**Background**

Owners of an ageing compact saloon want to renew the worn rear suspension and set its height, length and damping themselves. Each rear corner needs a coilover set: a telescopic damper and, on the car's separate perches beside it, a coil spring with a height adjuster. We expect to sell 4,000 corner sets a year.

**Goals**

- Carry 3.2 kN at rest, with a spring rate of 60 N/mm within 10%.
- At that load, let the owner set the distance between the perches from 235 to 270 mm.
- Let the owner set the extended damper, from tower face to lower bolt axis, from 610 to 660 mm.
- Give 110 to 130 mm of damper stroke at every length setting, end stops included.
- Adjust damping by hand from above, in at least 25 repeatable steps.
- At the hardest setting and 0.3 m/s, give 0.7 to 1.1 kN in rebound and 0.15 to 0.35 kN in bump. Rough roads bring 2 m/s, for long periods.

**Constraints**

- Full bump puts 7.5 kN on the spring. End-stop blows put 4 kN along the damper, either way.
- The tower has holes for two M8 studs 85 mm apart, a 70 mm opening between them and 80 mm of clear height above its mounting face.
- The lower end takes an M12 bolt. The wheel carrier's face lies 34 mm to one side of the damper's axis, and the bolt head bears 22 mm to the other.
- Each spring perch is flat, with a locating boss 50 mm across and 10 mm high.
- The damper has a 75 mm diameter of clear space between its end mounts; the spring unit has 135 mm.
- A set weighs at most 8.5 kg.
- Oil temperature runs from -40 to 120 °C. Expect salt spray, grit and ozone.

---

**What the car asks of each half**

The perches stand beside the damper, so the spring never loads the damper. I can treat them as two products that share a wheel. I take 8.5 kN on the spring, 5 kN pushing the damper and 4.7 kN pulling it. The pull comes from a fast rebound at full hard, which I expect to exceed the 4 kN end-stop blow.

**One tube or two**

A twin-tube damper would fit in 75 mm and needs little gas pressure. But its gas lies on the oil, which can froth in long work at 2 m/s, and its heat has to cross a jacket of oil. I choose a monotube: a 43 mm bore, a 14 mm rod, and a floating piston between oil and nitrogen.

The ring of piston around the rod is π/4 × (43² − 14²) = 1,298 mm². A 4.7 kN rebound therefore needs 3.6 MPa above the gas pressure, and I rate the body at 6.5 MPa. Its thinnest pressurised wall is 2.25 mm, so the hoop stress is 6.5 × 43 / (2 × 2.25) = 62 MPa, which is easy for S355 tube.

On bump, the gas has to back the valve. At 15 bar gauge, or 1.6 MPa absolute, it backs 1.6 × 1,298 = 2.1 kN. I estimate 1.45 kN of bump at 2 m/s. At -40 °C the backing falls to about 1.5 kN, so little is left there. Thick oil may need more, so the cold force has to be measured and the charge raised to suit. The same charge pushes the rod out with 231 N.

The entering rod moves the floating piston by (14/43)² of the stroke, about a tenth. After a hard blow the rod's tip is still 31 mm from it with warm oil, and about 23 mm at -40 °C.

**Changing length without losing stroke**

Length could be adjusted at the rod's upper stem. The mount and knob already stand 68 mm above the tower face, and 50 mm more would break the 80 mm limit. Instead the whole body screws into the lower mount on M50 × 1.5, and a notched ring jams it. Piston, rod and stops all stay as they were, so the stroke can't change.

The extended length runs from 599 to 674 mm, with 78 mm of thread still engaged at the longest. Nothing stops the owner there, so the body still needs a mark. The body's foot is turned down to 47.5 mm, so its weld passes through the threaded mount. The mount is three turned S355 pieces, welded, with a drain hole for spray.

**The valve and its 32 clicks**

Fast oil passes through three ports each way in an aluminium piston and lifts stacks of 0.2 mm spring-steel discs: six for bump, eleven for rebound. Each stack lands on a stop, which limits its bending. A slit PTFE band seals the piston to the bore.

Slow oil bypasses the piston through a 3 mm jet in the hollow rod, throttled by a tapered needle. The knob turns a spindle of 0.5 mm pitch. Two sprung balls drop into eight flutes, so four turns give 32 clicks and 2 mm of needle travel. At full hard the spindle's barrel lands on the housing floor, which spares needle and jet.

The piston nut is tightened to 22 Nm, about 22 / (0.2 × 0.010) = 11 kN. That exceeds the 4.7 kN pull, so the stack stays clamped. Just before the nut, the post's M10 root around a 5.5 mm bore has 32.5 mm² and sees 340 MPa. That leaves S355 no margin, so the rod is 42CrMo4, hardened, ground and chromed.

**The ends of the damper**

Two chloroprene bushes let the rod rock in a 4 mm pressed plate, under a 5 mm top washer. A spacer sleeve limits their squeeze, whatever the nut's torque. Chloroprene bears ozone, and the lower eye has a bonded bush of the same rubber.

The 4.7 kN pull sizes plate and washer. Beside each stud head, half of it acts 9.5 mm away on a 49 mm width of plate. Without the rim's help that gives 6 × 2,350 × 9.5 / (49 × 4²) = 171 MPa. In the washer, rubber and nut pull 6.7 mm apart, and its bore sees 3 × 2,350 × 6.7 / (5.25 × 5² × ln(22.5 / 5.25)) = 247 MPa. A 2.5 mm plate and a 3 mm washer would see 437 and 687, and S355 yields at 355.

A rigid 15 mm ring sets the foam bump stop lower on the rod. The foam meets the body cap after 95.5 mm and works through another 18 mm, which makes 113.5 mm. A hard blow crushes it 10 mm more, to 123.5. Without the ring that would be 138.5, past the 130 allowed, though the foam would act 15 mm later. An elastomer ring ends the extension. Bellows and wiper keep grit off the seal. At full extension the bellows ends about 30 mm short of the body, and the wiper works alone.

**The spring unit**

The coil is 117 mm outside, of 13 mm wire with 4.25 active turns. With G at 79 GPa the rate is 79,000 × 13⁴ / (8 × 104³ × 4.25) = 59 N/mm. At 8.5 kN the shear stress is 8 × 8,500 × 104 / (π × 13³) = 1,025 MPa before curvature, and about 1,210 with it. A 12 mm wire at the same outside diameter would see 1,315 before curvature. I specify chrome-silicon wire of 1,900 MPa, peened and preset.

With closed ends the coil is solid at about 81 mm. From 243 mm free it can give 162 mm, and 8.5 kN takes 144.

Spacers under the spring would set height too, but only with the spring out. A collar on an M62 × 2 sleeve moves 48 mm in place, and a second collar locks it. A loose steel thrust ring lets the collar turn under the coil. Sleeve, collars and seat are 6061; in steel they would add about 1.5 kg and take the set to 9.0 kg.

**Making 4,000 sets a year**

Most pieces are round and are turned from bar or tube. The plate and thrust ring are pressed, the discs blanked from hardened strip, the lock ring laser-cut and the rubber parts moulded, except the charging plug, which is cut from cord. The body bore is honed, and masked for plating. The spring is cold-coiled with ground ends. The notches in the adjuster sleeve, both collars and the lock ring are chamfered at the rim and their other edges brushed round, as the owner's hands work there.

I buy the rod seal, wiper, guide bush, O-rings, the two M10 nuts, studs, balls and hollow plug screw, and cut their seats to standard sizes.

**Order of assembly**

1. Needle, its spring and the jet go into the rod. Stop cup, discs, piston and nut follow on the post, then the rebound stop.
2. The base cap is welded to the body and both are plated. The floating piston, charging plug and screw go in, then oil to the brim, the rod, the guide and the body cap. Nitrogen comes last, through a needle in the plug.
3. The lock ring and finished lower mount are screwed on.
4. Bump stop, its ring, bellows, bushes, plate and top nut follow, with a spanner on the rod's flats. Then come the push rod and clicker.
5. The spring unit stacks up on its sleeve.

**Check against the brief**

- **Spring rate:** met, 59 N/mm within 54 to 66.
- **Perch distance at 3.2 kN:** met, 228 to 276 mm for 235 to 270.
- **Extended length:** met, 599 to 674 mm for 610 to 660.
- **Stroke:** not yet shown. I work out 95.5 + 18 = 113.5 mm in normal work and 123.5 on a hard blow. How far the foam gives is my estimate, to be measured under a 4 kN blow. Anything from 14.5 to 34.5 mm keeps the stroke within 110 to 130. Outside that, the rigid ring must change length.
- **Damping steps:** 25 aren't shown. The knob has 32 clicks, but the needle's tip leaves the jet 23 clicks (1.44 mm) from full hard, and the rest change little. Its taper must be longer.
- **Damping force:** to be tested. I estimate 0.9 kN rebound and 0.25 kN bump at 0.3 m/s.
- **Long work at 2 m/s:** to be tested.
- **Spring load:** missed with the collar right up and the damper at its shortest, where the coil closes at full bump. With the damper lengthened to suit the collar, a single blow of 8.5 kN is met by calculation: 1,025 MPa before curvature, where preset wire bears about 65% of 1,900, or 1,235. The coil's fatigue life is to be tested.
- **Damper blows:** to be tested. At the 4.7 kN pull I work out 247 MPa at the top washer's bore and 171 beside the stud heads, where S355 yields at 355. Rough roads can repeat that pull, so the test must too.
- **Tower, lower bolt and perches:** met. The studs are M8 at 85 mm, the dome takes 63 mm of the 70 mm opening, the knob stands 68 mm up of 80, the eye sleeve has a 12.2 mm bore and bears 34 and 22 mm from the axis, and the perch bores are 51 and 52 mm for 50 mm bosses.
- **Space:** met, 66 mm of 75 for the damper and 120 mm of 135 for the spring unit.
- **Mass:** met, 7.5 kg of 8.5.
- **Temperature:** to be tested. The rod seal and O-rings are rated from -40 to 150 °C, but the charging plug needs a 24-hour pressure test, warm and cold.
- **Salt, grit and ozone:** to be tested.

Some weak spots remain. With the collar right up and the damper at its shortest, the coil closes at full bump. With the damper long and the collar low, the spring can come loose at droop. The owner must therefore lengthen the damper as the collar rises, and only then. A spring off its perch can cost the driver control, so a soft helper spring must keep it seated. The bump stop must end the stroke before the coil closes, at every setting. It can't act much sooner without cutting the stroke below 110 mm, so a stop on the sleeve must also end the collar's rise just past 270 mm between the perches. The sizes have to be worked out from the car's leverage, with the lowest perch distance kept to 235 mm or less. Some discs may reach 1,300 MPa at high speed, above my aim of 1,200 but below the 1,440 at which they take a set. A thinner smallest disc must cut their bending before the long test, and the damping be measured with it.

**Open points**

Not yet in the model that follows:

- spring seating and coil closure, which both hold up its release
- the needle's longer taper, the discs' lower lift and the body's length mark

design.py (build123d, millimetres) builds the pieces and their assembly, and ends with product, the parts list, where each made piece names the folder of its shop programs. Its other words: bodies: what moves as one, the first standing still; joins: how the copies of a body hold; joints: a tree, each at 0 in the pose drawn; stops: copies that meet at the end of a range; followers: pushed along until they touch; springs: their two ends; order: each copy with the way it comes from, and how far; show: about six seconds of the product at work; gas: the working gas of a hot-air engine; stands: false if it is held, hung or bolted down; mounted: what a wall, door or bench holds; hosted: borne by the machine named in part_of; part_of: the larger machine; seat: steadied by a rider; yearly: how many are made in a year; spec: the ratings, loads, sizes and flows of such a product. Part 1 of 2:

FILE: design.py
"""Rear coilover set: a gas-charged monotube damper, and beside it the spring with its height adjuster."""
import math

from build123d import *


# Round pieces are built about z, which runs from the knob toward the eye. An ..._AT size is the distance from the knob's face.
DAMPER_Z, PLATE_ROLL, EYE_ROLL = 40, 3, 10
UNIT_X, UNIT_Z = 146.5, 60  # axis of the spring unit

# Click adjuster: 8 clicks a turn, 4 turns, drawn at full soft
KNOB_D, KNOB_H = 21.5, 6.5
KNURL_D, KNURL_L, KNURL_GRIP = 5, 5, 0.06  # the teeth stand 0.1 higher and cut into the knob
HOUSING_D, HOUSING_AT, HOUSING_L = 11, 9, 12
HOUSING_BORE, HOUSING_CHAMFER, RUN_OUT_D, RUN_OUT_L = 8.1, 0.5, 3.2, 1.5  # the chamfer leads the balls in
SPIGOT_D, SPIGOT_L, FINE_PITCH, RELIEF_D, RELIEF_W = 6, 8, 0.5, 5.2, 1.5  # M6 x 0.5 into both ends of the rod
CLICKS, TURNS, CLICK_HOLE_D, CLICK_HOLE_Z = 8, 4, 1.5, 5  # a pin spanner in these holes takes the whole clicker out, which frees the top nut
FLUTE_D, FLUTE_PCD, FLUTE_L = 3, 6, 7
BARREL_D, BARREL_L, SPINDLE_D, SPINDLE_TIP = 8, 9, 3, 4.5  # M3 tail
STOP_NUT_D, STOP_NUT_L = 5, 4  # the stop at full soft; set on the bench, 32 clicks from the stop at full hard
BALL_D, BALL_AT, BALL_HOLE_D = 2.5, 11.5, 2.6  # two balls, one at each end of the click spring
CLICK_SPRING_D, CLICK_WIRE, CLICK_COILS, CLICK_FITTED, CLICK_FREE = 2.5, 0.45, 4.5, 4.6, 5.2  # 6 to 14 N; a click takes about 0.1 Nm
BALL_R = (FLUTE_PCD + FLUTE_D - BALL_D) / 2
SPINDLE_AT = KNOB_H - KNURL_L
ROD_AT = HOUSING_AT + HOUSING_L
STOP_NUT_AT = ROD_AT + SPIGOT_L
PUSH_ROD_AT = STOP_NUT_AT + SPINDLE_TIP
NEEDLE_LIFT = TURNS * FINE_PITCH
HOUSING_DEPTH = KNOB_H + BARREL_L + NEEDLE_LIFT - HOUSING_AT  # the barrel lands on this floor at full hard, which spares needle and jet

# Top mount
NUT_AF, NUT_H, NUT_COLLAR = 16, 8.4, 3  # M10 x 1.25: ISO 8673 and ISO 10512, the fine-pitch kin of ISO 4032 and ISO 10511
WASHER_AT, WASHER_D, TOP_WASHER_T, WASHER_T, WASHER_HOLE = 38, 45, 5, 3, 10.5  # a fast rebound bends the top washer most
PLATE_AT, PLATE_W, PLATE_TIP_R, PLATE_RIM, PLATE_EDGE_R, PLATE_T = 68, 80, 17, 10, 6, 4
DOME_D, DOME_FOOT_D, DOME_H, DOME_R, DOME_FOOT_R = 46, 52, 13, 7, 7
DOME_HOLE = 24
STUD_SPAN, STUD_D, STUD_PITCH, STUD_L, STUD_NECK_D, STUD_NECK_L = 85, 8, 1.25, 20, 8.7, 2.5  # M8, to the car's body tower; splines 8.9 over the crests are drawn plain
STUD_HOLE, STUD_HEAD_D, STUD_HEAD_H = 8.6, 14, 3
BUSH_D, BUSH_CREST, BUSH_WAIST_D = 53, 4, 43
LOWER_BUSH_D, LOWER_BUSH_L, BUSH_BORE, BUSH_SQUEEZE = 36, 14.5, 13.6, 2.5  # 70 Shore A; the nut preloads both bushes with about 1.6 kN
LOWER_WASHER_AT, LOWER_WASHER_D = 97, 56
SPACER_D, SPACER_FOOT_D, STEM_CLEAR = 14, 40, 10.2  # the foot carries the lower bush
SPACER_AT, DOME_AT, SHOULDER_AT = WASHER_AT + TOP_WASHER_T, PLATE_AT - DOME_H, LOWER_WASHER_AT + WASHER_T
SPACER_L = LOWER_WASHER_AT - SPACER_AT
BELLOWS_AT, BELLOWS_L, BELLOWS_D, NECK_D, LIP_D, CUFF_D = 94, 127, 65, 61, 52, 62
RIBS, RIB_PITCH, FIRST_RIB, RIB_FLANK, RIB_R, BELLOWS_WALL = 13, 7.5, 26, 25, 1.7, 1.2
BUMP_D, BUMP_NOSE_D, BUMP_L, BUMP_SQUEEZE = 44, 34, 42, 18
STROKE_RING_L = 15  # rigid, above the bump stop; keeps the stroke under 130 on a hard blow

# Body and its closures
CAP_AT, CAP_D, CAP_RIM_D, CAP_RIM_H, CAP_NOTCH, CAP_ROLL = 250.5, 47.5, 43.5, 2, 3, 56
CAP_FLANGE, CAP_THREAD_D, CAP_PITCH, CAP_L = 3.5, 45, 1, 13.5  # M45 x 1
BODY_D, BODY_PITCH, THREAD_AT = 50, 1.5, 289  # M50 x 1.5
BODY_AT, BODY_END, BORE, SEAT_BORE = CAP_AT + CAP_FLANGE + 0.2, 584, 43, 44  # monotube with a 43 mm piston
BODY_L = BODY_END - BODY_AT
WELD_LAND, WELD_BEVEL = 12, 1.5  # the foot is turned under the thread's root, so that its weld passes through ring and mount
PLAY = 0.06  # of plugs and pistons in their bores
O_RING_D, CORD, GLAND_D, GLAND_W = 38.5, 2.5, 38.8, 3.4  # squeezed 16%
LEAD_IN, FLANGE_PLAY = 1, 0.4  # a cone lets the O-rings into the bore and seats the guide, which only the bore centres
WIPER_D = 24
WIPER_H, LIP_GRIP = 4, 0.5
GUIDE_AT, GUIDE_L, GUIDE_FLANGE, GUIDE_GLAND_Z, ROD_CLEAR = CAP_AT + CAP_L, 23, 8, 14, 14.4
SEAL_D, SEAL_H, SEAL_ROOM, LINER_D, LINER_L = 22, 5, 6, 16, 15  # rod seal and wrapped bush
FLOAT_AT, FLOAT_L, FLOAT_HOLLOW_D, FLOAT_FLOOR = 490, 20, 32, 11
FLOAT_GLAND_Z, FLOAT_BAND_Z, SETTING_D, SETTING_PITCH, SETTING_L, SETTING_HOLE_L = 2.5, 9, 4, 0.7, 5, 8  # M4 for the rod that sets its depth
BASE_SPIGOT, BASE_L, BASE_FLOOR, NEEDLE_HOLE = 8, 15, 3, 2
PLUG_D, PLUG_L, PLUG_SQUEEZE = 9.5, 6, 0.2  # greased; wider than its pocket, whose wall shuts the needle's prick; its screw takes 0.7 Nm
PLUG_SCREW_D, PLUG_PITCH, PLUG_SCREW_L, PLUG_SCREW_AF, PLUG_THREAD_L = 10, 1, 5, 4, 7.5  # M10 x 1; the charging needle passes through its hexagon
BASE_AT = BODY_END - BASE_SPIGOT
PLUG_AT = BASE_AT + BASE_FLOOR

# Rod, piston and bleed valve
STEM_D, STEM_PITCH, STEM_THREAD_L = 10, 1.25, 24  # M10 x 1.25 at both ends
ROD_D, ROD_BORE, TIP_THREAD_L, TIP_HOLE_L, PUSH_ROD_D = 14, 4, 9, 15, 3.6
ROD_GROUND_D = ROD_D - 0.07  # f7 for the guide bush, once it has 0.02 of polished chrome
FLATS_AF, FLATS_AT, FLATS_L, FLATS_RAMP = 12, SHOULDER_AT + 2, 8, 30  # a 12 mm spanner holds the rod for its nuts; under the stroke ring, where no seal runs
STOP_AT, STOP_D, STOP_L = GUIDE_AT + GUIDE_L, 34, 10  # 80 Shore A, flat on cup and guide: 4 MPa at 2.5 kN
CUP_AT, CUP_DEPTH, CUP_GROOVE_D, CUP_GROOVE_W, WINDOW_D = STOP_AT + STOP_L, 9, 18, 4, 3  # the groove leads the bleed to the windows
CUP_FACE_D, BACKING_D, BACKING_T = 24, 26, 3
POST_AT, POST_L, POST_THREAD_L, BLEED_D, BLEED_BACK = CUP_AT + CUP_DEPTH, 40, 13, 2, 4
# Damping at full hard, at 0.1, 0.3, 1 and 2 m/s: bump 0.12, 0.25, 0.6 and 1.45 kN; rebound 0.43, 0.9, 2.0 and 4.7 kN
SHIM_T, SHIM_HOLE = 0.2, 10.1
BUMP_STACK, REBOUND_STACK = [14, 20, 26, 32, 38, 38], [38, 38, 38, 38, 32, 32, 32, 26, 26, 20, 14]  # diameters; each stack bends round its smallest, whose thickness sets the lift
PISTON_D, PISTON_L, PISTON_FACE_D, PISTON_STEP = 42.5, 20, 39, 5
PORTS, PORT_D, PORT_PCD, FEED_DEPTH = 3, 8, 28, 5  # each way
POCKET_ARC, POCKET_DEPTH = 34, 4  # the bump ports widen under their shims, which then open early
BAND_W, BAND_T, BAND_GAP, BAND_PLAY = 7, 1.25, 1.5, 0.2  # gap and play let it grow in hot oil
PISTON_AT = POST_AT + BACKING_T + len(BUMP_STACK) * SHIM_T
BACKING_AT = PISTON_AT + PISTON_L + len(REBOUND_STACK) * SHIM_T
ROD_END = POST_AT + POST_L
ROD_L = ROD_END - ROD_AT
VALVE_BORE, VALVE_DEPTH, GALLERY_D, GALLERY_DEPTH = 4.6, 57, SPIGOT_D - FINE_PITCH, 47
EASE_D, EASE_L = VALVE_BORE + 0.2, 1  # a step that eases the needle's O-ring in
JET_L, JET_AF, JET_HEAD, ORIFICE = 27, 7, 3, 3  # the piston nut passes over its hexagon
NEEDLE_AT, NEEDLE_LAND, NEEDLE_D, NEEDLE_TIP_D, NEEDLE_CONE = 290, 9, 3.5, 1, 1.8  # at full soft the whole jet is open
NEEDLE_CORD, NEEDLE_GLAND_D, NEEDLE_GLAND_W, NEEDLE_GLAND_Z = 1, 3, 1.4, 2.5  # squeezed 20%
NEEDLE_L = ROD_END - JET_L - NEEDLE_LIFT - NEEDLE_AT + NEEDLE_CONE * (ORIFICE - NEEDLE_TIP_D) / (NEEDLE_D - NEEDLE_TIP_D)
RETURN_D, RETURN_WIRE, RETURN_COILS, RETURN_FREE = 4.6, 0.45, 12, 28  # needle spring
RETURN_AT = NEEDLE_AT + NEEDLE_LAND
RETURN_FITTED = ROD_END - JET_L - RETURN_AT
PUSH_ROD_L = NEEDLE_AT - PUSH_ROD_AT  # faced to a depth gauge on its own damper, so that the needle shuts as the barrel lands
STROKE = CAP_AT + CAP_RIM_H - SHOULDER_AT - STROKE_RING_L - BUMP_L + BUMP_SQUEEZE  # the last of it squeezes the bump stop; a hard blow crushes that 10 more
GAS_RATIO = (ROD_D / BORE) ** 2  # nitrogen behind the floating piston, oil before it; neither is drawn
CHARGE_BAR, PEAK_BAR = 15, 65  # at rest, where it backs 2.1 kN of bump (1.5 at -40 C); hot and on a fast rebound
OIL_L, GAS_L = FLOAT_AT - ROD_END - JET_HEAD, BASE_AT - FLOAT_AT - FLOAT_L

# Lower mount
RING_AT, RING_D, RING_T, RING_NOTCHES, RING_NOTCH_W, RING_NOTCH_DEPTH, RING_ROLL = 440, 66, 7, 5, 10, 3, 23
MOUNT_AT, MOUNT_D, MOUNT_L, MOUNT_R = RING_AT + RING_T, 58, 189, 2.5
MOUNT_THREAD_L, MOUNT_BORE, SHORTER, LONGER = 80, 51, 30, 45
END_AT, END_NECK_D = MOUNT_AT + MOUNT_L, 24
END_D, END_SPIGOT, END_RIM, END_CONE = 53, 5, 2, 18
DRAIN_D, DRAIN_R = 4, 20  # lets road spray out of the mount
EYE_AT, EYE_D, EYE_BORE, EYE_W = 697, 46, 38, 30
SHELL_BORE, SHELL_GRIP = 35, 0.07  # steel shell of the bonded bush, a press fit in the eye
SLEEVE_D, SLEEVE_BORE, SLEEVE_OUT, SLEEVE_IN, FLANGE_D, FLANGE_T = 23, 12.2, 22, 34, 42, 3  # bore for the car's M12 bolt

# Spring unit
SEAT_AT, SEAT_D, SEAT_T, SEAT_H, SEAT_HOLE, SEAT_HOLE_R = 255, 117, 4, 14, 51, 5
SPRING_AT, SPRING_D, WIRE, COILS, SPRING_L, SPRING_ROLL = SEAT_AT + SEAT_T, 117, 13, 4.25, 240, -35  # end coils as wide as the rest
SPRING_FREE, SPRING_TRAVEL = 243, 90  # still seated with the collar right down; the damper is lengthened only as the collar is raised, 1.4 mm for 1
PILOT_D, THRUST_PILOT_D = SPRING_D - 2 * WIRE - 2, SPRING_D - 2 * WIRE - 5  # what enters the coil
THRUST_AT, THRUST_D, THRUST_H, THRUST_HOLE, SHEET_T = SPRING_AT + SPRING_L, 119, 9, 64, 2.5
COLLAR_AT, COLLAR_D, COLLAR_T, COLLAR_NOTCHES, COLLAR_NOTCH_W, COLLAR_NOTCH_DEPTH, COLLAR_ROLL = THRUST_AT + SHEET_T, 120, 12, 8, 14, 6, 9
COLLAR_NOTCH_R = 3  # left by the cutter
COLLAR_HUB_D, COLLAR_HUB_H = THRUST_PILOT_D - 2 * SHEET_T - 1, 8
LOCK_AT, LOCK_D, LOCK_T = COLLAR_AT + COLLAR_T, 84, 8
ADJUSTER_AT, ADJUSTER_D, ADJUSTER_PITCH, ADJUSTER_BORE = 447, 62, 2, 52  # M62 x 2
RAISE, LOWER = 46, 2  # drawn near its lowest; at mid height a corner of 3.2 kN rides 30 mm off the bump stop
FOOT_AT, FOOT_D, FOOT_T = LOCK_AT + LOCK_T + LOWER + 1, 76, 12  # stops the collars before the spring comes loose
ADJUSTER_L = FOOT_AT + FOOT_T - ADJUSTER_AT
NOTCH_EASE = 0.8  # chamfer on the rim edges of notches, where the owner's hands work
HOOK_W, HOOK_DEPTH, HOOK_R = 10, 4.5, 1.5  # notches for a hook spanner in the lock collar, and in the sleeve's foot to hold that still


def section(*corners):
    """Half section for a revolve about z, from corners (diameter, z); a third item rounds ("R2") or chamfers ("C0.5") that corner."""
    face = Face(Wire.make_polygon([(d / 2, z) for d, z, *_ in corners]))
    for d, z, edge in (c for c in corners if len(c) == 3):
        corner, size = face.vertices().sort_by_distance((d / 2, z))[:1], float(edge[1:])
        face = face.fillet_2d(size, corner) if edge[0] == "R" else face.chamfer_2d(size, size, corner)
    return Plane.XZ * face


def band(outer, inner, z, length, mode=Mode.ADD):
    """Adds a plain ring to the piece, or cuts it out as a groove or bore."""
    revolve(section((inner, z), (outer, z), (outer, z + length), (inner, z + length)), Axis.Z, mode=mode)


def gland(z):
    """Cuts the groove for an O-ring that seals against the body's bore."""
    band(BORE, GLAND_D, z, GLAND_W, Mode.SUBTRACT)


def band_groove(z):
    """Cuts the groove for a piston band."""
    band(BORE, BORE - PLAY - 2 * BAND_T, z, BAND_W, Mode.SUBTRACT)


def cross_holes(d, z, count, reach):
    """Drills evenly spaced radial holes."""
    for k in range(count):
        with Locations(Pos(0, 0, z) * Rot(0, 0, k * 360 / count) * Rot(0, 90, 0)):
            Cylinder(d / 2, reach, align=(Align.CENTER, Align.CENTER, Align.MIN), mode=Mode.SUBTRACT)


def notches(d, width, depth, count, height, corner=0, z=0, ease=0):
    """Cuts evenly spaced notches into a rim, and chamfers their rim edges by ease."""
    mouth = (math.sqrt(d ** 2 - width ** 2) - d) / 2 - ease
    with BuildSketch(Plane.XY.offset(z)) as cuts:
        with PolarLocations(d / 2, count):
            RectangleRounded(2 * depth, width, corner) if corner else Rectangle(2 * depth, width)
            if ease:
                Polygon((mouth, -width / 2), (mouth + 3 * ease, -width / 2 - 3 * ease), (mouth + 3 * ease, width / 2 + 3 * ease), (mouth, width / 2), align=None)
    extrude(cuts.sketch, height, mode=Mode.SUBTRACT)


def plain_ring(outer, inner, length):
    with BuildPart() as ring:
        with BuildSketch():
            Circle(outer / 2)
            Circle(inner / 2, mode=Mode.SUBTRACT)
        extrude(amount=length)
    return ring.part


def notched_nut(d, thread_d, height, count, width, depth, corner=0):
    with BuildPart() as nut:
        revolve(section((thread_d, 0, "C0.5"), (d, 0, "C0.5"), (d, height, "C0.5"), (thread_d, height, "C0.5")), Axis.Z)
        notches(d, width, depth, count, height, corner, ease=NOTCH_EASE)
    return nut.part


def make_knob():
    with BuildPart() as knob:
        revolve(section((0, 0), (KNOB_D, 0, "R1"), (KNOB_D, KNOB_H, "C0.5"), (0, KNOB_H)), Axis.Z)
        band(KNURL_D, 0, SPINDLE_AT - 0.3, KNOB_H, Mode.SUBTRACT)
    return knob.part


def make_spindle():
    tail, tip, knurl = KNURL_L + BARREL_L, PUSH_ROD_AT - SPINDLE_AT, KNURL_D + KNURL_GRIP
    with BuildPart() as spindle:
        revolve(section((0, 0), (knurl, 0, "C0.4"), (knurl, KNURL_L), (BARREL_D, KNURL_L), (BARREL_D, tail, "C0.3"), (SPINDLE_D, tail), (SPINDLE_D, tip, "C0.8"), (0, tip)), Axis.Z)
        with Locations(Pos(0, 0, BALL_AT - SPINDLE_AT) * Rot(0, 90, 0)):
            Hole(BALL_HOLE_D / 2)
    return spindle.part


def make_stop_nut():
    return plain_ring(STOP_NUT_D, SPINDLE_D, STOP_NUT_L)


def make_click_housing():
    end = HOUSING_L + SPIGOT_L
    with BuildPart() as housing:
        revolve(section((HOUSING_BORE, 0, f"C{HOUSING_CHAMFER}"), (HOUSING_D, 0, "C0.5"), (HOUSING_D, HOUSING_L, "C0.5"), (SPIGOT_D, HOUSING_L), (SPIGOT_D, end, "C0.4"),
                        (SPINDLE_D, end), (SPINDLE_D, HOUSING_DEPTH), (HOUSING_BORE, HOUSING_DEPTH)), Axis.Z)
        band(HOUSING_D, RELIEF_D, HOUSING_L, RELIEF_W, Mode.SUBTRACT)
        band(RUN_OUT_D, 0, HOUSING_DEPTH, RUN_OUT_L, Mode.SUBTRACT)  # clears the end of the spindle's thread
        with PolarLocations(FLUTE_PCD / 2, CLICKS):  # the balls drop into these, and rise along them with the spindle
            Cylinder(FLUTE_D / 2, 2 * FLUTE_L, mode=Mode.SUBTRACT)
        cross_holes(CLICK_HOLE_D, CLICK_HOLE_Z, CLICKS, HOUSING_D)
    return housing.part


def make_click_spring():
    return plain_ring(CLICK_SPRING_D, CLICK_SPRING_D - 2 * CLICK_WIRE, CLICK_FITTED)


def make_push_rod():
    with BuildPart() as rod:
        revolve(section((0, 0), (PUSH_ROD_D, 0, "C0.3"), (PUSH_ROD_D, PUSH_ROD_L, "C0.3"), (0, PUSH_ROD_L)), Axis.Z)
    return rod.part


def make_needle():
    land = VALVE_BORE - PLAY
    with BuildPart() as needle:
        revolve(section((0, 0), (land, 0, "C0.3"), (land, NEEDLE_LAND, "C0.1"), (NEEDLE_D, NEEDLE_LAND), (NEEDLE_D, NEEDLE_L - NEEDLE_CONE), (NEEDLE_TIP_D, NEEDLE_L), (0, NEEDLE_L)), Axis.Z)
        band(VALVE_BORE, NEEDLE_GLAND_D, NEEDLE_GLAND_Z, NEEDLE_GLAND_W, Mode.SUBTRACT)
    return needle.part


def make_needle_spring():
    return plain_ring(RETURN_D, RETURN_D - 2 * RETURN_WIRE, RETURN_FITTED)


def make_jet():
    nose, thread = RELIEF_D, JET_L - SPIGOT_L
    with BuildPart() as jet:
        with BuildSketch(Plane.XY.offset(JET_L)):
            RegularPolygon(JET_AF / 2, 6, major_radius=False)
        extrude(amount=JET_HEAD)
        revolve(section((0, 0), (nose, 0, "C0.1"), (nose, thread - 0.4), (SPIGOT_D, thread), (SPIGOT_D, JET_L), (0, JET_L)), Axis.Z)
        band(2 * JET_AF, RELIEF_D, JET_L - RELIEF_W, RELIEF_W, Mode.SUBTRACT)
        Hole(ORIFICE / 2)
    return jet.part

def make_rod():
    shoulder, post, ramp = SHOULDER_AT - ROD_AT, POST_AT - ROD_AT, (ROD_D - FLATS_AF) / 2 / math.tan(math.radians(FLATS_RAMP))
    with BuildPart() as rod:
        revolve(section((ROD_BORE, 0), (STEM_D, 0, "C0.8"), (STEM_D, shoulder, "R0.4"), (ROD_D - 1, shoulder), (ROD_GROUND_D, shoulder + 1.5),  # lead-in for the seal
                        (ROD_GROUND_D, post, "C0.3"), (STEM_D, post, "R0.4"), (STEM_D, ROD_L, "C0.8"), (ROD_BORE, ROD_L)), Axis.Z)
        for end, depth in ((0, TIP_HOLE_L), (ROD_L, GALLERY_DEPTH)):  # drilled and tapped for the click housing and the jet
            band(GALLERY_D, 0, end - depth, 2 * depth, Mode.SUBTRACT)
            band(SPIGOT_D, 0, end - TIP_THREAD_L, 2 * TIP_THREAD_L, Mode.SUBTRACT)
        band(VALVE_BORE, 0, ROD_L - VALVE_DEPTH, VALVE_DEPTH, Mode.SUBTRACT)
        band(EASE_D, 0, ROD_L - GALLERY_DEPTH - EASE_L, EASE_L, Mode.SUBTRACT)
        band(VALVE_BORE - 0.2, 0, ROD_L - VALVE_DEPTH - 0.6, 0.6, Mode.SUBTRACT)  # the drill runs on past the reamer
        cross_holes(BLEED_D, post - BLEED_BACK, 4, ROD_D)
        with BuildSketch(Plane.XZ.shift_origin((0, 0, FLATS_AT - ROD_AT))):  # the ramp lets the seal pass at assembly
            Polygon((FLATS_AF / 2, 0), (ROD_D / 2, 0), (ROD_D / 2, FLATS_L + ramp), (FLATS_AF / 2, FLATS_L), align=None)
            mirror(about=Plane.YZ)
        extrude(amount=ROD_D, both=True, mode=Mode.SUBTRACT)
    return rod.part


def make_rebound_stop():
    bore = ROD_D - 0.6
    with BuildPart() as stop:
        revolve(section((bore, 0, "C1"), (STOP_D, 0, "R1"), (STOP_D, STOP_L, "R1"), (bore, STOP_L, "C1")), Axis.Z)
    return stop.part


def make_stop_cup():
    top, bleed = CUP_DEPTH + BACKING_T, CUP_DEPTH - BLEED_BACK
    with BuildPart() as cup:
        revolve(section((ROD_CLEAR, 0, "C0.3"), (STOP_D, 0, "R0.5"), (STOP_D, CUP_DEPTH), (CUP_FACE_D, top), (SHIM_HOLE, top), (SHIM_HOLE, CUP_DEPTH, "C0.5"), (ROD_CLEAR, CUP_DEPTH)), Axis.Z)
        band(CUP_GROOVE_D, 0, bleed - CUP_GROOVE_W / 2, CUP_GROOVE_W, Mode.SUBTRACT)
        cross_holes(WINDOW_D, bleed, 4, STOP_D)
    return cup.part


def make_shim(d):
    return plain_ring(d, SHIM_HOLE, SHIM_T)

def make_piston():
    low, high = PISTON_STEP, PISTON_L - PISTON_STEP
    with BuildPart() as piston:
        revolve(section((SHIM_HOLE, 0), (PISTON_FACE_D, 0), (PISTON_FACE_D, low), (PISTON_D, low, "C0.3"), (PISTON_D, high, "C0.3"), (PISTON_FACE_D, high), (PISTON_FACE_D, PISTON_L), (SHIM_HOLE, PISTON_L)), Axis.Z)
        band_groove((PISTON_L - BAND_W) / 2)
        with PolarLocations(PORT_PCD / 2, 2 * PORTS):
            Hole(PORT_D / 2)
        for z, start in ((0, 0), (PISTON_L - FEED_DEPTH, 180 / PORTS)):  # each port is fed under the shims of one face, and shut by those of the other
            with BuildSketch(Plane.XY.offset(z)):
                with PolarLocations(PORT_PCD / 2 + PORT_D, PORTS, start):
                    SlotCenterToCenter(2 * PORT_D, PORT_D)
            extrude(amount=FEED_DEPTH, mode=Mode.SUBTRACT)
        with BuildSketch():
            with PolarLocations(0, PORTS, 180 / PORTS):
                SlotArc(Edge.make_circle(PORT_PCD / 2, start_angle=-POCKET_ARC / 2, end_angle=POCKET_ARC / 2), PORT_D)
        extrude(amount=POCKET_DEPTH, mode=Mode.SUBTRACT)
    return piston.part


def make_piston_band():
    with BuildPart() as ring:
        band(BORE - PLAY, BORE - PLAY - 2 * BAND_T, 0, BAND_W - BAND_PLAY)
        notches(BORE, BAND_GAP, 2 * BAND_T, 1, BAND_W)
    return ring.part


def make_backing_washer():
    return plain_ring(BACKING_D, STEM_CLEAR, BACKING_T)


def make_body():
    guide, thread, foot = GUIDE_AT + GUIDE_FLANGE - BODY_AT, THREAD_AT - BODY_AT, BODY_L - WELD_LAND
    with BuildPart() as body:
        revolve(section((SEAT_BORE, 0), (CAP_D, 0, "C0.3"), (CAP_D, thread - 3), (BODY_D, thread), (BODY_D, foot - 2), (CAP_D, foot), (CAP_D, BODY_L, f"C{WELD_BEVEL}"),
                        (BORE, BODY_L), (BORE, guide + LEAD_IN), (SEAT_BORE, guide)), Axis.Z)
        band(CAP_THREAD_D, 0, 0, GUIDE_AT - BODY_AT + 1.5, Mode.SUBTRACT)
    return body.part


def make_body_cap():
    floor = CAP_RIM_H + WIPER_H
    with BuildPart() as cap:
        revolve(section((CAP_RIM_D, 0, "C0.3"), (CAP_D, 0, "C0.5"), (CAP_D, CAP_FLANGE), (CAP_THREAD_D, CAP_FLANGE), (CAP_THREAD_D, CAP_L, "C0.8"), (ROD_CLEAR, CAP_L),
                        (ROD_CLEAR, floor), (WIPER_D, floor), (WIPER_D, CAP_RIM_H, "C0.5"), (CAP_RIM_D, CAP_RIM_H)), Axis.Z)
        band(CAP_D, CAP_THREAD_D - 1.4, CAP_FLANGE, 2, Mode.SUBTRACT)  # thread relief
        notches(CAP_D, CAP_NOTCH, CAP_NOTCH, 2, CAP_RIM_H)
    return cap.part


def make_rod_guide():
    d, flange, liner = BORE - PLAY, SEAT_BORE - FLANGE_PLAY, GUIDE_L - LINER_L
    cone = [(across, GUIDE_FLANGE + LEAD_IN * (SEAT_BORE - across) / (SEAT_BORE - BORE)) for across in (flange, d)]
    with BuildPart() as guide:
        revolve(section((SEAL_D, 0, "C0.5"), (flange, 0, "C0.5"), *cone, (d, GUIDE_L, "C0.5"),
                        (LINER_D, GUIDE_L, "C0.5"), (LINER_D, liner), (ROD_CLEAR, liner), (ROD_CLEAR, SEAL_ROOM), (SEAL_D, SEAL_ROOM)), Axis.Z)
        gland(GUIDE_GLAND_Z)
    return guide.part


def make_floating_piston():
    with BuildPart() as piston:
        revolve(section((0, 0), (PISTON_D, 0, "C0.5"), (PISTON_D, FLOAT_L, "C0.5"), (FLOAT_HOLLOW_D, FLOAT_L, "C0.5"), (FLOAT_HOLLOW_D, FLOAT_FLOOR), (0, FLOAT_FLOOR)), Axis.Z)
        gland(FLOAT_GLAND_Z)
        band_groove(FLOAT_BAND_Z)
        band(SETTING_D - SETTING_PITCH, 0, 0, SETTING_HOLE_L, Mode.SUBTRACT)
        band(SETTING_D, 0, 0, SETTING_L, Mode.SUBTRACT)
    return piston.part


def make_base_cap():
    spigot, pocket, thread = BORE - 0.2, PLUG_SCREW_D - PLUG_PITCH, BASE_L - PLUG_THREAD_L
    with BuildPart() as cap:
        revolve(section((NEEDLE_HOLE, 0), (spigot, 0, "C0.5"), (spigot, BASE_SPIGOT), (CAP_D, BASE_SPIGOT, f"C{WELD_BEVEL}"), (CAP_D, BASE_L, "C1"),
                        (PLUG_SCREW_D, BASE_L, "C0.3"), (PLUG_SCREW_D, thread), (pocket, thread), (pocket, BASE_FLOOR), (NEEDLE_HOLE, BASE_FLOOR)), Axis.Z)
    return cap.part


def make_charging_plug():
    with BuildPart() as plug:  # pierced by the charging needle, and shut again by its squeeze
        band(PLUG_D, 0, 0, PLUG_L)
    return plug.part


def make_lock_ring():
    return notched_nut(RING_D, BODY_D, RING_T, RING_NOTCHES, RING_NOTCH_W, RING_NOTCH_DEPTH)


def make_mount_tube():
    with BuildPart() as tube:
        revolve(section((BODY_D, 0, "C0.5"), (MOUNT_D, 0, "C0.5"), (MOUNT_D, MOUNT_L, f"R{MOUNT_R}"), (MOUNT_BORE, MOUNT_L, "C0.3"), (MOUNT_BORE, MOUNT_THREAD_L), (BODY_D, MOUNT_THREAD_L)), Axis.Z)
    return tube.part


def make_mount_end():
    eye, spigot = EYE_AT - END_AT, MOUNT_BORE - 0.2
    top = eye - math.sqrt(EYE_D ** 2 - END_NECK_D ** 2) / 2
    with BuildPart() as end:
        revolve(section((0, -END_SPIGOT), (spigot, -END_SPIGOT, "C0.5"), (spigot, 0), (END_D, 0), (END_D, END_RIM), (END_NECK_D, END_CONE, "R6"),
                        (END_NECK_D, top), (0, top)), Axis.Z)
        with Locations(Pos(0, 0, eye) * Rot(0, 90, 0)):  # saddle for the eye
            Cylinder(EYE_D / 2, EYE_W, mode=Mode.SUBTRACT)
        with Locations((0, DRAIN_R)):
            Hole(DRAIN_D / 2)
    return end.part


def make_eye():
    with BuildPart() as eye:
        revolve(section((EYE_BORE, -EYE_W / 2, "C0.5"), (EYE_D, -EYE_W / 2, "R1.5"), (EYE_D, EYE_W / 2, "R1.5"), (EYE_BORE, EYE_W / 2, "C0.5")), Axis.Z)
    return eye.part


def make_bush_shell():
    d, half = EYE_BORE + SHELL_GRIP, EYE_W / 2
    with BuildPart() as shell:
        revolve(section((SHELL_BORE, -half), (d, -half, "C0.3"), (d, half, "C0.3"), (SHELL_BORE, half)), Axis.Z)
    return shell.part


def make_eye_bush():
    half = EYE_W / 2
    with BuildPart() as bush:
        revolve(section((SLEEVE_D, -half - 0.5), (SHELL_BORE, -half), (SHELL_BORE, half), (SLEEVE_D, half + 0.5)), Axis.Z)
    return bush.part


def make_eye_sleeve():
    face = FLANGE_T - SLEEVE_IN
    with BuildPart() as sleeve:
        revolve(section((SLEEVE_BORE, -SLEEVE_IN), (FLANGE_D, -SLEEVE_IN, "C0.5"), (FLANGE_D, face, "C0.5"), (SLEEVE_D, face, "R1"), (SLEEVE_D, SLEEVE_OUT, "C1"), (SLEEVE_BORE, SLEEVE_OUT, "C0.5")), Axis.Z)
    return sleeve.part


def make_stroke_ring():
    with BuildPart() as ring:
        revolve(section((ROD_CLEAR, 0, "C0.5"), (BUMP_D, 0, "C0.5"), (BUMP_D, STROKE_RING_L, "C0.5"), (ROD_CLEAR, STROKE_RING_L, "C0.5")), Axis.Z)
    return ring.part


def make_bump_stop():
    half, bore = BUMP_L / 2, ROD_D - 1
    with BuildPart() as stop:
        revolve(section((bore, 0), (BUMP_D, 0, "C2"), (BUMP_D, half - 6), (BUMP_NOSE_D - 2, half), (BUMP_D - 4, half + 6), (BUMP_NOSE_D, BUMP_L, "C1"), (bore, BUMP_L, "C4")), Axis.Z)
    return stop.part


def bellows_form(inset):
    """The bellows as a solid, its skin moved in by inset."""
    slope = math.radians(RIB_FLANK)
    crest = BELLOWS_D + 2 * (RIB_R - inset) / math.sin(slope) - 2 * RIB_R
    root, last = crest - RIB_PITCH / math.tan(slope), FIRST_RIB + (RIBS - 1) * RIB_PITCH
    zigzag = []
    for z in (FIRST_RIB + k * RIB_PITCH for k in range(RIBS)):
        zigzag += [(crest, z, "C0.8" if inset else f"R{RIB_R}"), (root, z + RIB_PITCH / 2, "C2.5" if inset else "C0.8")]
    neck, cuff = NECK_D - 2 * inset, CUFF_D - 2 * inset
    with BuildPart() as form:
        revolve(section((0, 0), (neck, 0), (neck, FIRST_RIB - (crest - neck) / 2 * math.tan(slope)), *zigzag[:-1], (cuff, last + (crest - cuff) / 2 * math.tan(slope)), (cuff, BELLOWS_L), (0, BELLOWS_L)), Axis.Z)
    return form.part


def make_bellows():
    groove = LOWER_WASHER_AT - BELLOWS_AT
    with BuildPart() as bellows:
        add(bellows_form(0))
        add(bellows_form(BELLOWS_WALL), mode=Mode.SUBTRACT)
        band(NECK_D, LIP_D, 0, 2 * groove + WASHER_T)
        band(LOWER_WASHER_D - 0.4, 0, groove, WASHER_T, Mode.SUBTRACT)  # grips the lower washer
    return bellows.part


def make_top_washer():
    return plain_ring(WASHER_D, WASHER_HOLE, TOP_WASHER_T)


def make_lower_washer():
    return plain_ring(LOWER_WASHER_D, WASHER_HOLE, WASHER_T)


def make_spacer():
    foot = DOME_AT + PLATE_T + LOWER_BUSH_L - SPACER_AT
    with BuildPart() as spacer:
        revolve(section((STEM_CLEAR, 0), (SPACER_D, 0, "C0.3"), (SPACER_D, foot, "R0.5"), (SPACER_FOOT_D, foot, "R1.5"), (SPACER_FOOT_D, SPACER_L, "C0.5"), (STEM_CLEAR, SPACER_L)), Axis.Z)
    return spacer.part


def make_upper_bush():
    seat = DOME_AT - SPACER_AT
    with BuildPart() as bush:
        revolve(section((BUSH_BORE, -BUSH_SQUEEZE), (WASHER_D - 4, -BUSH_SQUEEZE), (WASHER_D, 0), (BUSH_D, BUSH_CREST - 2, "R2"), (BUSH_D, BUSH_CREST + 2, "R2"), (BUSH_WAIST_D + 2, 2 * BUSH_CREST, "R2"), (BUSH_WAIST_D, seat),
                        (DOME_HOLE, seat), (DOME_HOLE, seat + PLATE_T), (BUSH_BORE, seat + PLATE_T)), Axis.Z)
    return bush.part


def make_lower_bush():
    length = LOWER_BUSH_L + BUSH_SQUEEZE
    with BuildPart() as bush:
        revolve(section((BUSH_BORE, 0), (LOWER_BUSH_D, 0, "R4"), (SPACER_FOOT_D, length, "R3"), (BUSH_BORE, length)), Axis.Z)
    return bush.part


def plate_form(inset, depth):
    """The top plate as a solid, its skin moved in by inset and its rim carried on to depth."""
    lean = math.atan((DOME_FOOT_D - DOME_D) / 2 / DOME_H)
    shift = 2 * inset * (1 - math.sin(lean)) / math.cos(lean)
    big, small = PLATE_W / 2 - inset, PLATE_TIP_R - inset
    sine = (big - small) / (STUD_SPAN / 2)
    cosine = math.sqrt(1 - sine ** 2)
    with BuildPart() as form:
        with BuildSketch(Plane.XY.offset(inset)) as outline:
            Polygon((big / sine, 0), (0, big / cosine), (-big / sine, 0), (0, -big / cosine), align=None)
            fillet(outline.vertices().filter_by(lambda v: abs(v.X) > 1), small)
            fillet(outline.vertices().filter_by(lambda v: abs(v.X) < 1), big)
        extrude(amount=depth - inset)
        fillet(form.edges().group_by(Axis.Z)[0], PLATE_EDGE_R - inset)
        revolve(section((0, inset - DOME_H), (DOME_D - shift, inset - DOME_H, f"R{DOME_R - inset}"), (DOME_FOOT_D - shift, inset, f"R{DOME_FOOT_R + inset}"),
                        (PLATE_W - 2 * PLATE_EDGE_R - 1, inset), (0, inset + 1)), Axis.Z)
    return form.part


def make_top_plate():
    with BuildPart() as plate:
        add(plate_form(0, PLATE_RIM))
        add(plate_form(PLATE_T, PLATE_RIM), mode=Mode.SUBTRACT)
        Hole(DOME_HOLE / 2)
        with GridLocations(STUD_SPAN, 0, 2, 1):
            Hole(STUD_HOLE / 2)
    return plate.part


def make_spring_seat():
    with BuildPart() as seat:
        revolve(section((SEAT_HOLE, 0, f"R{SEAT_HOLE_R}"), (SEAT_D, 0, "R1"), (SEAT_D, SEAT_T, "C0.5"), (PILOT_D, SEAT_T, "R0.5"), (PILOT_D, SEAT_H, "C1.5"), (SEAT_HOLE, SEAT_H, "C0.5")), Axis.Z)
    return seat.part


def make_spring():
    return plain_ring(SPRING_D, SPRING_D - 2 * WIRE, SPRING_L)


def thrust_form(inset, d):
    """The thrust ring as a solid out to diameter d, its skin moved in by inset."""
    wall, r = THRUST_PILOT_D - 2 * inset, SHEET_T + 2
    with BuildPart() as form:
        revolve(section((0, inset - THRUST_H), (wall, inset - THRUST_H, f"R{r - inset}"), (wall, inset, f"R{r - SHEET_T + 1 + inset}"), (d, inset), (d, THRUST_H), (0, THRUST_H)), Axis.Z)
    return form.part


def make_thrust_ring():
    with BuildPart() as ring:
        add(thrust_form(0, THRUST_D))
        add(thrust_form(SHEET_T, THRUST_D), mode=Mode.SUBTRACT)
        Hole(THRUST_HOLE / 2)
    return ring.part


def make_spring_collar():
    with BuildPart() as collar:
        revolve(section((ADJUSTER_D, -COLLAR_HUB_H, "C0.5"), (COLLAR_HUB_D, -COLLAR_HUB_H, "C1"), (COLLAR_HUB_D, 0), (COLLAR_D, 0, "C1"), (COLLAR_D, COLLAR_T, "C1"), (ADJUSTER_D, COLLAR_T, "C0.5")), Axis.Z)
        notches(COLLAR_D, COLLAR_NOTCH_W, COLLAR_NOTCH_DEPTH, COLLAR_NOTCHES, COLLAR_T, COLLAR_NOTCH_R, ease=NOTCH_EASE)
    return collar.part


def make_lock_collar():
    return notched_nut(LOCK_D, ADJUSTER_D, LOCK_T, COLLAR_NOTCHES, HOOK_W, HOOK_DEPTH, HOOK_R)


def make_adjuster_sleeve():
    foot = ADJUSTER_L - FOOT_T
    with BuildPart() as sleeve:
        revolve(section((ADJUSTER_BORE, 0, "C1"), (ADJUSTER_D, 0, "C1.5"), (ADJUSTER_D, foot), (FOOT_D, foot, "C0.5"), (FOOT_D, ADJUSTER_L, "C0.5"), (ADJUSTER_BORE, ADJUSTER_L, "C1")), Axis.Z)
        band(FOOT_D, ADJUSTER_D - 3, foot - 4, 4, Mode.SUBTRACT)  # thread relief
        notches(FOOT_D, HOOK_W, HOOK_DEPTH, COLLAR_NOTCHES, FOOT_T, HOOK_R, z=foot, ease=NOTCH_EASE)
    return sleeve.part

# Bought parts
def make_nut(collar=0):
    with BuildPart() as nut:
        with BuildSketch():
            RegularPolygon(NUT_AF / 2, 6, major_radius=False)
        extrude(amount=NUT_H)
        revolve(section((0, 0), (NUT_AF, 0), (NUT_AF + 3, 1), (NUT_AF + 3, NUT_H - 1), (NUT_AF, NUT_H), (0, NUT_H)), Axis.Z, mode=Mode.INTERSECT)
        if collar:
            revolve(section((0, NUT_H), (NUT_AF - 1, NUT_H), (NUT_AF - 1, NUT_H + collar, "R1.2"), (0, NUT_H + collar)), Axis.Z)
        Hole(STEM_D / 2)
    return nut.part


def make_stud():
    head = PLATE_T + STUD_HEAD_H
    with BuildPart() as stud:
        revolve(section((0, -STUD_L), (STUD_D, -STUD_L, "C1"), (STUD_D, -STUD_NECK_L), (STUD_NECK_D, 0.5 - STUD_NECK_L), (STUD_NECK_D, PLATE_T), (STUD_HEAD_D, PLATE_T), (STUD_HEAD_D, head, "R1"), (0, head)), Axis.Z)
    return stud.part


def make_plug_screw():
    with BuildPart() as screw:
        revolve(section((0, 0), (PLUG_SCREW_D, 0, "C0.6"), (PLUG_SCREW_D, PLUG_SCREW_L, "C0.6"), (0, PLUG_SCREW_L)), Axis.Z)
        with BuildSketch():
            RegularPolygon(PLUG_SCREW_AF / 2, 6, major_radius=False)
        extrude(amount=PLUG_SCREW_L, mode=Mode.SUBTRACT)
    return screw.part


def make_o_ring(bore, cord):
    with BuildPart() as ring:
        Torus((bore + cord) / 2, cord / 2)
    return ring.part


def make_ball():
    with BuildPart() as ball:
        Sphere(BALL_D / 2)
    return ball.part


def make_rod_seal():
    middle = (ROD_D + SEAL_D) / 2
    with BuildPart() as seal:
        revolve(section((ROD_D + 0.4, 0), (SEAL_D - 0.4, 0), (SEAL_D + LIP_GRIP, SEAL_H - 1), (SEAL_D - 1, SEAL_H), (middle + 1.6, SEAL_H),
                        (middle, SEAL_H / 2, "R0.4"), (middle - 1.6, SEAL_H), (ROD_D + 1, SEAL_H), (ROD_D - LIP_GRIP, SEAL_H - 1)), Axis.Z)
    return seal.part


def make_wiper():
    with BuildPart() as wiper:
        revolve(section((ROD_D - LIP_GRIP, -1.5), (ROD_D + 1.5, -1.5), (ROD_D + 5, 0), (WIPER_D, 0), (WIPER_D, WIPER_H, "C0.5"), (ROD_D + 2, WIPER_H), (ROD_D + 2, 1), (ROD_D, 0)), Axis.Z)
    return wiper.part


def make_guide_bush():
    with BuildPart() as bush:
        revolve(section((ROD_D, 0, "C0.2"), (LINER_D, 0, "C0.4"), (LINER_D, LINER_L, "C0.4"), (ROD_D, LINER_L, "C0.2")), Axis.Z)
    return bush.part


def on_damper(at, roll=0):
    return Pos(0, at, DAMPER_Z) * Rot(-90, 0, 0) * Rot(0, 0, -roll)


def on_unit(at, roll=0):
    return Pos(UNIT_X, at, UNIT_Z) * Rot(-90, 0, 0) * Rot(0, 0, -roll)


ACROSS, FLIP = Rot(0, 90, 0), Rot(180, 0, 0)
SHIMS = [(d, PISTON_AT + (k - len(BUMP_STACK)) * SHIM_T) for k, d in enumerate(BUMP_STACK)] + [(d, PISTON_AT + PISTON_L + k * SHIM_T) for k, d in enumerate(REBOUND_STACK)]
SHIM_SIZES = sorted({*BUMP_STACK, *REBOUND_STACK})

if __name__ == "__main__":
    stud, ball, o_ring, piston_band = make_stud(), make_ball(), make_o_ring(O_RING_D, CORD), make_piston_band()
    shim = {d: make_shim(d) for d in SHIM_SIZES}
    assembly = Compound(children=[
        on_damper(MOUNT_AT) * make_mount_tube(),  # Mount tube-1
        on_damper(END_AT, EYE_ROLL) * make_mount_end(),  # Mount end-1
        on_damper(EYE_AT, EYE_ROLL) * ACROSS * make_eye(),  # Eye-1
        on_damper(EYE_AT, EYE_ROLL) * ACROSS * make_bush_shell(),  # Bush shell-1
        on_damper(EYE_AT, EYE_ROLL) * ACROSS * make_eye_bush(),  # Eye bush-1
        on_damper(EYE_AT, EYE_ROLL) * ACROSS * make_eye_sleeve(),  # Eye sleeve-1

        on_damper(RING_AT, RING_ROLL) * make_lock_ring(),  # Lock ring-1
        on_damper(BODY_AT) * make_body(),  # Body-1
        on_damper(CAP_AT, CAP_ROLL) * make_body_cap(),  # Body cap-1
        on_damper(CAP_AT + CAP_RIM_H) * make_wiper(),  # Wiper-1
        on_damper(GUIDE_AT) * make_rod_guide(),  # Rod guide-1
        on_damper(GUIDE_AT) * make_rod_seal(),  # Rod seal-1
        on_damper(STOP_AT - LINER_L) * make_guide_bush(),  # Guide bush-1
        on_damper(GUIDE_AT + GUIDE_GLAND_Z + GLAND_W / 2) * o_ring,  # O-ring-1
        on_damper(FLOAT_AT) * make_floating_piston(),  # Floating piston-1
        on_damper(FLOAT_AT + FLOAT_GLAND_Z + GLAND_W / 2) * o_ring,  # O-ring-2
        on_damper(FLOAT_AT + FLOAT_BAND_Z + BAND_PLAY / 2) * piston_band,  # Piston band-2
        on_damper(BASE_AT) * make_base_cap(),  # Base cap-1
        on_damper(PLUG_AT) * make_charging_plug(),  # Charging plug-1
        on_damper(PLUG_AT + PLUG_L - PLUG_SQUEEZE) * make_plug_screw(),  # Plug screw-1
        on_damper(ROD_AT) * make_rod(),  # Rod-1
        on_damper(STOP_AT) * make_rebound_stop(),  # Rebound stop-1
        on_damper(CUP_AT) * make_stop_cup(),  # Stop cup-1
        *[on_damper(at) * shim[d] for d, at in SHIMS if d == 14],  # Shim 14
        *[on_damper(at) * shim[d] for d, at in SHIMS if d == 20],  # Shim 20
        *[on_damper(at) * shim[d] for d, at in SHIMS if d == 26],  # Shim 26
        *[on_damper(at) * shim[d] for d, at in SHIMS if d == 32],  # Shim 32
        *[on_damper(at) * shim[d] for d, at in SHIMS if d == 38],  # Shim 38
        on_damper(PISTON_AT) * make_piston(),  # Piston-1
        on_damper(PISTON_AT + (PISTON_L - BAND_W + BAND_PLAY) / 2) * piston_band,  # Piston band-1
        on_damper(BACKING_AT) * make_backing_washer(),  # Backing washer-1
        on_damper(BACKING_AT + BACKING_T) * make_nut(),  # Piston nut-1
        on_damper(ROD_END - JET_L) * make_jet(),  # Jet-1
        on_damper(NEEDLE_AT) * make_needle(),  # Needle-1
        on_damper(NEEDLE_AT + NEEDLE_GLAND_Z + NEEDLE_GLAND_W / 2) * make_o_ring(NEEDLE_GLAND_D, NEEDLE_CORD),  # Needle O-ring-1
        on_damper(RETURN_AT) * make_needle_spring(),  # Needle spring-1
        on_damper(PUSH_ROD_AT) * make_push_rod(),  # Push rod-1
        on_damper(SHOULDER_AT + STROKE_RING_L) * make_bump_stop(),  # Bump stop-1
        on_damper(SHOULDER_AT) * make_stroke_ring(),  # Stroke ring-1
        on_damper(BELLOWS_AT) * make_bellows(),  # Bellows-1
        on_damper(LOWER_WASHER_AT) * make_lower_washer(),  # Lower washer-1
        on_damper(SPACER_AT) * make_spacer(),  # Spacer-1
        on_damper(DOME_AT + PLATE_T) * make_lower_bush(),  # Lower bush-1
        on_damper(PLATE_AT, PLATE_ROLL) * make_top_plate(),  # Top plate-1
        *[on_damper(PLATE_AT, PLATE_ROLL) * Pos(side * STUD_SPAN / 2, 0, 0) * stud for side in (-1, 1)],  # Stud
        on_damper(SPACER_AT) * make_upper_bush(),  # Upper bush-1
        on_damper(WASHER_AT) * make_top_washer(),  # Top washer-1
        on_damper(WASHER_AT) * FLIP * make_nut(NUT_COLLAR),  # Top nut-1
        on_damper(HOUSING_AT) * make_click_housing(),  # Click housing-1
        on_damper(SPINDLE_AT) * make_spindle(),  # Spindle-1
        on_damper(STOP_NUT_AT) * make_stop_nut(),  # Stop nut-1
        on_damper(BALL_AT) * Pos(-CLICK_FITTED / 2, 0, 0) * ACROSS * make_click_spring(),  # Click spring-1
        *[on_damper(BALL_AT) * Pos(side * BALL_R, 0, 0) * ball for side in (1, -1)],  # Ball
        on_damper(0) * make_knob(),  # Knob-1
        on_unit(ADJUSTER_AT) * make_adjuster_sleeve(),  # Adjuster sleeve-1
        on_unit(LOCK_AT) * make_lock_collar(),  # Lock collar-1
        on_unit(COLLAR_AT, COLLAR_ROLL) * make_spring_collar(),  # Spring collar-1
        on_unit(THRUST_AT) * make_thrust_ring(),  # Thrust ring-1
        on_unit(SPRING_AT, SPRING_ROLL) * make_spring(),  # Spring-1
        on_unit(SEAT_AT) * make_spring_seat(),  # Spring seat-1
    ])


def made(name, material, finish, **more):
    return {name: {"folder": name.lower().replace(" ", "_"), "material": material, "finish": finish, **more}}


def thread(male, d, pitch, start, end):
    return {"male": male, "d": d, "pitch": pitch, "from": [0, 0, start], "to": [0, 0, end]}


def ones(*names):
    return [f"{name}-1" for name in names]


def put(what, way=None, travel=0):
    what = what if what[0] == "@" or what[-1].isdigit() else f"{what}-1"
    return {"put": [what], "from": way, "travel": travel} if way else {"put": [what]}


def group(name, *steps):
    return {"group": name, "steps": list(steps)}


def joint(name, kind, on, moves, at, span, **more):
    return {"name": name, "type": kind, "on": on, "moves": moves, "at": list(at.position), "axis": DOWN, "range": span, **more}


def turned_by(mm, pitch):
    return 360 * mm / pitch


ALLOY, S355, FREE_STEEL, TOUGH_STEEL = "aluminium 6061-T6", "structural steel S355", "free-cutting steel 11SMnPb30", "alloy steel 42CrMo4"
YELLOW_ZINC, RED_ANODISED, RED_POWDER = "#c9a45a zinc steel", "#b4222c anodised aluminium", "#dc3038 paint"
UP, DOWN, SIDE, OTHER_SIDE = [0, -1, 0], [0, 1, 0], [1, 0, 0], [-1, 0, 0]  # toward the knob, toward the eye, and the ways the balls press
SEAL_RUBBER = "rubber NBR"  # a hydrogenated low-temperature grade, -40 to 150 C
BUSH_RUBBER = "rubber CR"  # chloroprene, 70 Shore A, a low-temperature grade: it bears ozone, sun and oil mist
INBOARD = [-math.cos(math.radians(EYE_ROLL)), 0, -math.sin(math.radians(EYE_ROLL))]
SHIM_COPIES = [f"Shim {d}-{[s[0] for s in SHIMS[:k + 1]].count(d)}" for k, (d, _) in enumerate(SHIMS)]
RING_FREE, LOCK_FREE = -turned_by(SHORTER + 1, BODY_PITCH), turned_by(LOWER + 1, ADJUSTER_PITCH)

product = {
    "name": "Rear coilover set: monotube damper with separate spring",
    "yearly": 4000,
    "part_of": "car rear suspension",
    "stands": False,
    "mounted": ones("Eye sleeve", "Adjuster sleeve"),
    "pieces": {
        **made("Mount tube", S355, RED_POWDER, threads=[thread(False, BODY_D, BODY_PITCH, 0, MOUNT_THREAD_L)]),  # bore and thread are phosphated, and greased at assembly
        **made("Mount end", S355, RED_POWDER),
        **made("Eye", S355, RED_POWDER),
        **made("Bush shell", S355, "#6f6b68 phosphated steel"),
        **made("Eye bush", BUSH_RUBBER, "black rubber"),
        **made("Eye sleeve", TOUGH_STEEL, YELLOW_ZINC),
        **made("Lock ring", S355, YELLOW_ZINC, threads=[thread(False, BODY_D, BODY_PITCH, 0, RING_T)]),
        **made("Body", S355, "#b98a3c zinc steel", threads=[thread(True, BODY_D, BODY_PITCH, THREAD_AT - BODY_AT, BODY_L - WELD_LAND), thread(False, CAP_THREAD_D, CAP_PITCH, 0, GUIDE_AT - BODY_AT + 1.5)]),
        **made("Body cap", FREE_STEEL, YELLOW_ZINC, threads=[thread(True, CAP_THREAD_D, CAP_PITCH, CAP_FLANGE + 2, CAP_L)]),
        **made("Rod guide", ALLOY, "aluminium"),
        **made("Floating piston", ALLOY, "aluminium", threads=[thread(False, SETTING_D, SETTING_PITCH, 0, SETTING_L)]),
        **made("Base cap", S355, YELLOW_ZINC, threads=[thread(False, PLUG_SCREW_D, PLUG_PITCH, BASE_L - PLUG_THREAD_L, BASE_L)]),
        **made("Charging plug", SEAL_RUBBER, "black rubber"),
        **made("Rod", TOUGH_STEEL, "chrome", threads=[thread(True, STEM_D, STEM_PITCH, 0, STEM_THREAD_L), thread(True, STEM_D, STEM_PITCH, ROD_L - POST_THREAD_L, ROD_L),
                                                      thread(False, SPIGOT_D, FINE_PITCH, 0, TIP_THREAD_L), thread(False, SPIGOT_D, FINE_PITCH, ROD_L - TIP_THREAD_L, ROD_L)]),
        **made("Rebound stop", "rubber NBR", "black rubber"),
        **made("Stop cup", FREE_STEEL, "steel"),
        **{name: piece for d in SHIM_SIZES for name, piece in made(f"Shim {d}", "spring steel", "steel", flexible=True).items()},
        **made("Piston", ALLOY, "dark grey anodised aluminium"),
        **made("Piston band", "PTFE", "brown plastic", flexible=True),  # a bronze-filled grade
        **made("Backing washer", "mild steel S235", "steel"),
        **made("Jet", "brass C360", "brass", threads=[thread(True, SPIGOT_D, FINE_PITCH, JET_L - SPIGOT_L, JET_L - RELIEF_W)]),
        **made("Needle", "brass C360", "brass"),
        **made("Needle spring", "spring steel", "steel"),
        **made("Push rod", "stainless steel 430", "stainless steel"),  # grows with heat as the rod does, so a shut needle doesn't jam
        **made("Bump stop", "foam", "#d8c48a foam"),  # microcellular polyurethane
        **made("Stroke ring", ALLOY, "black anodised aluminium"),
        **made("Bellows", "rubber CR", "black rubber"),
        **made("Lower washer", S355, YELLOW_ZINC),
        **made("Spacer", ALLOY, "black anodised aluminium"),
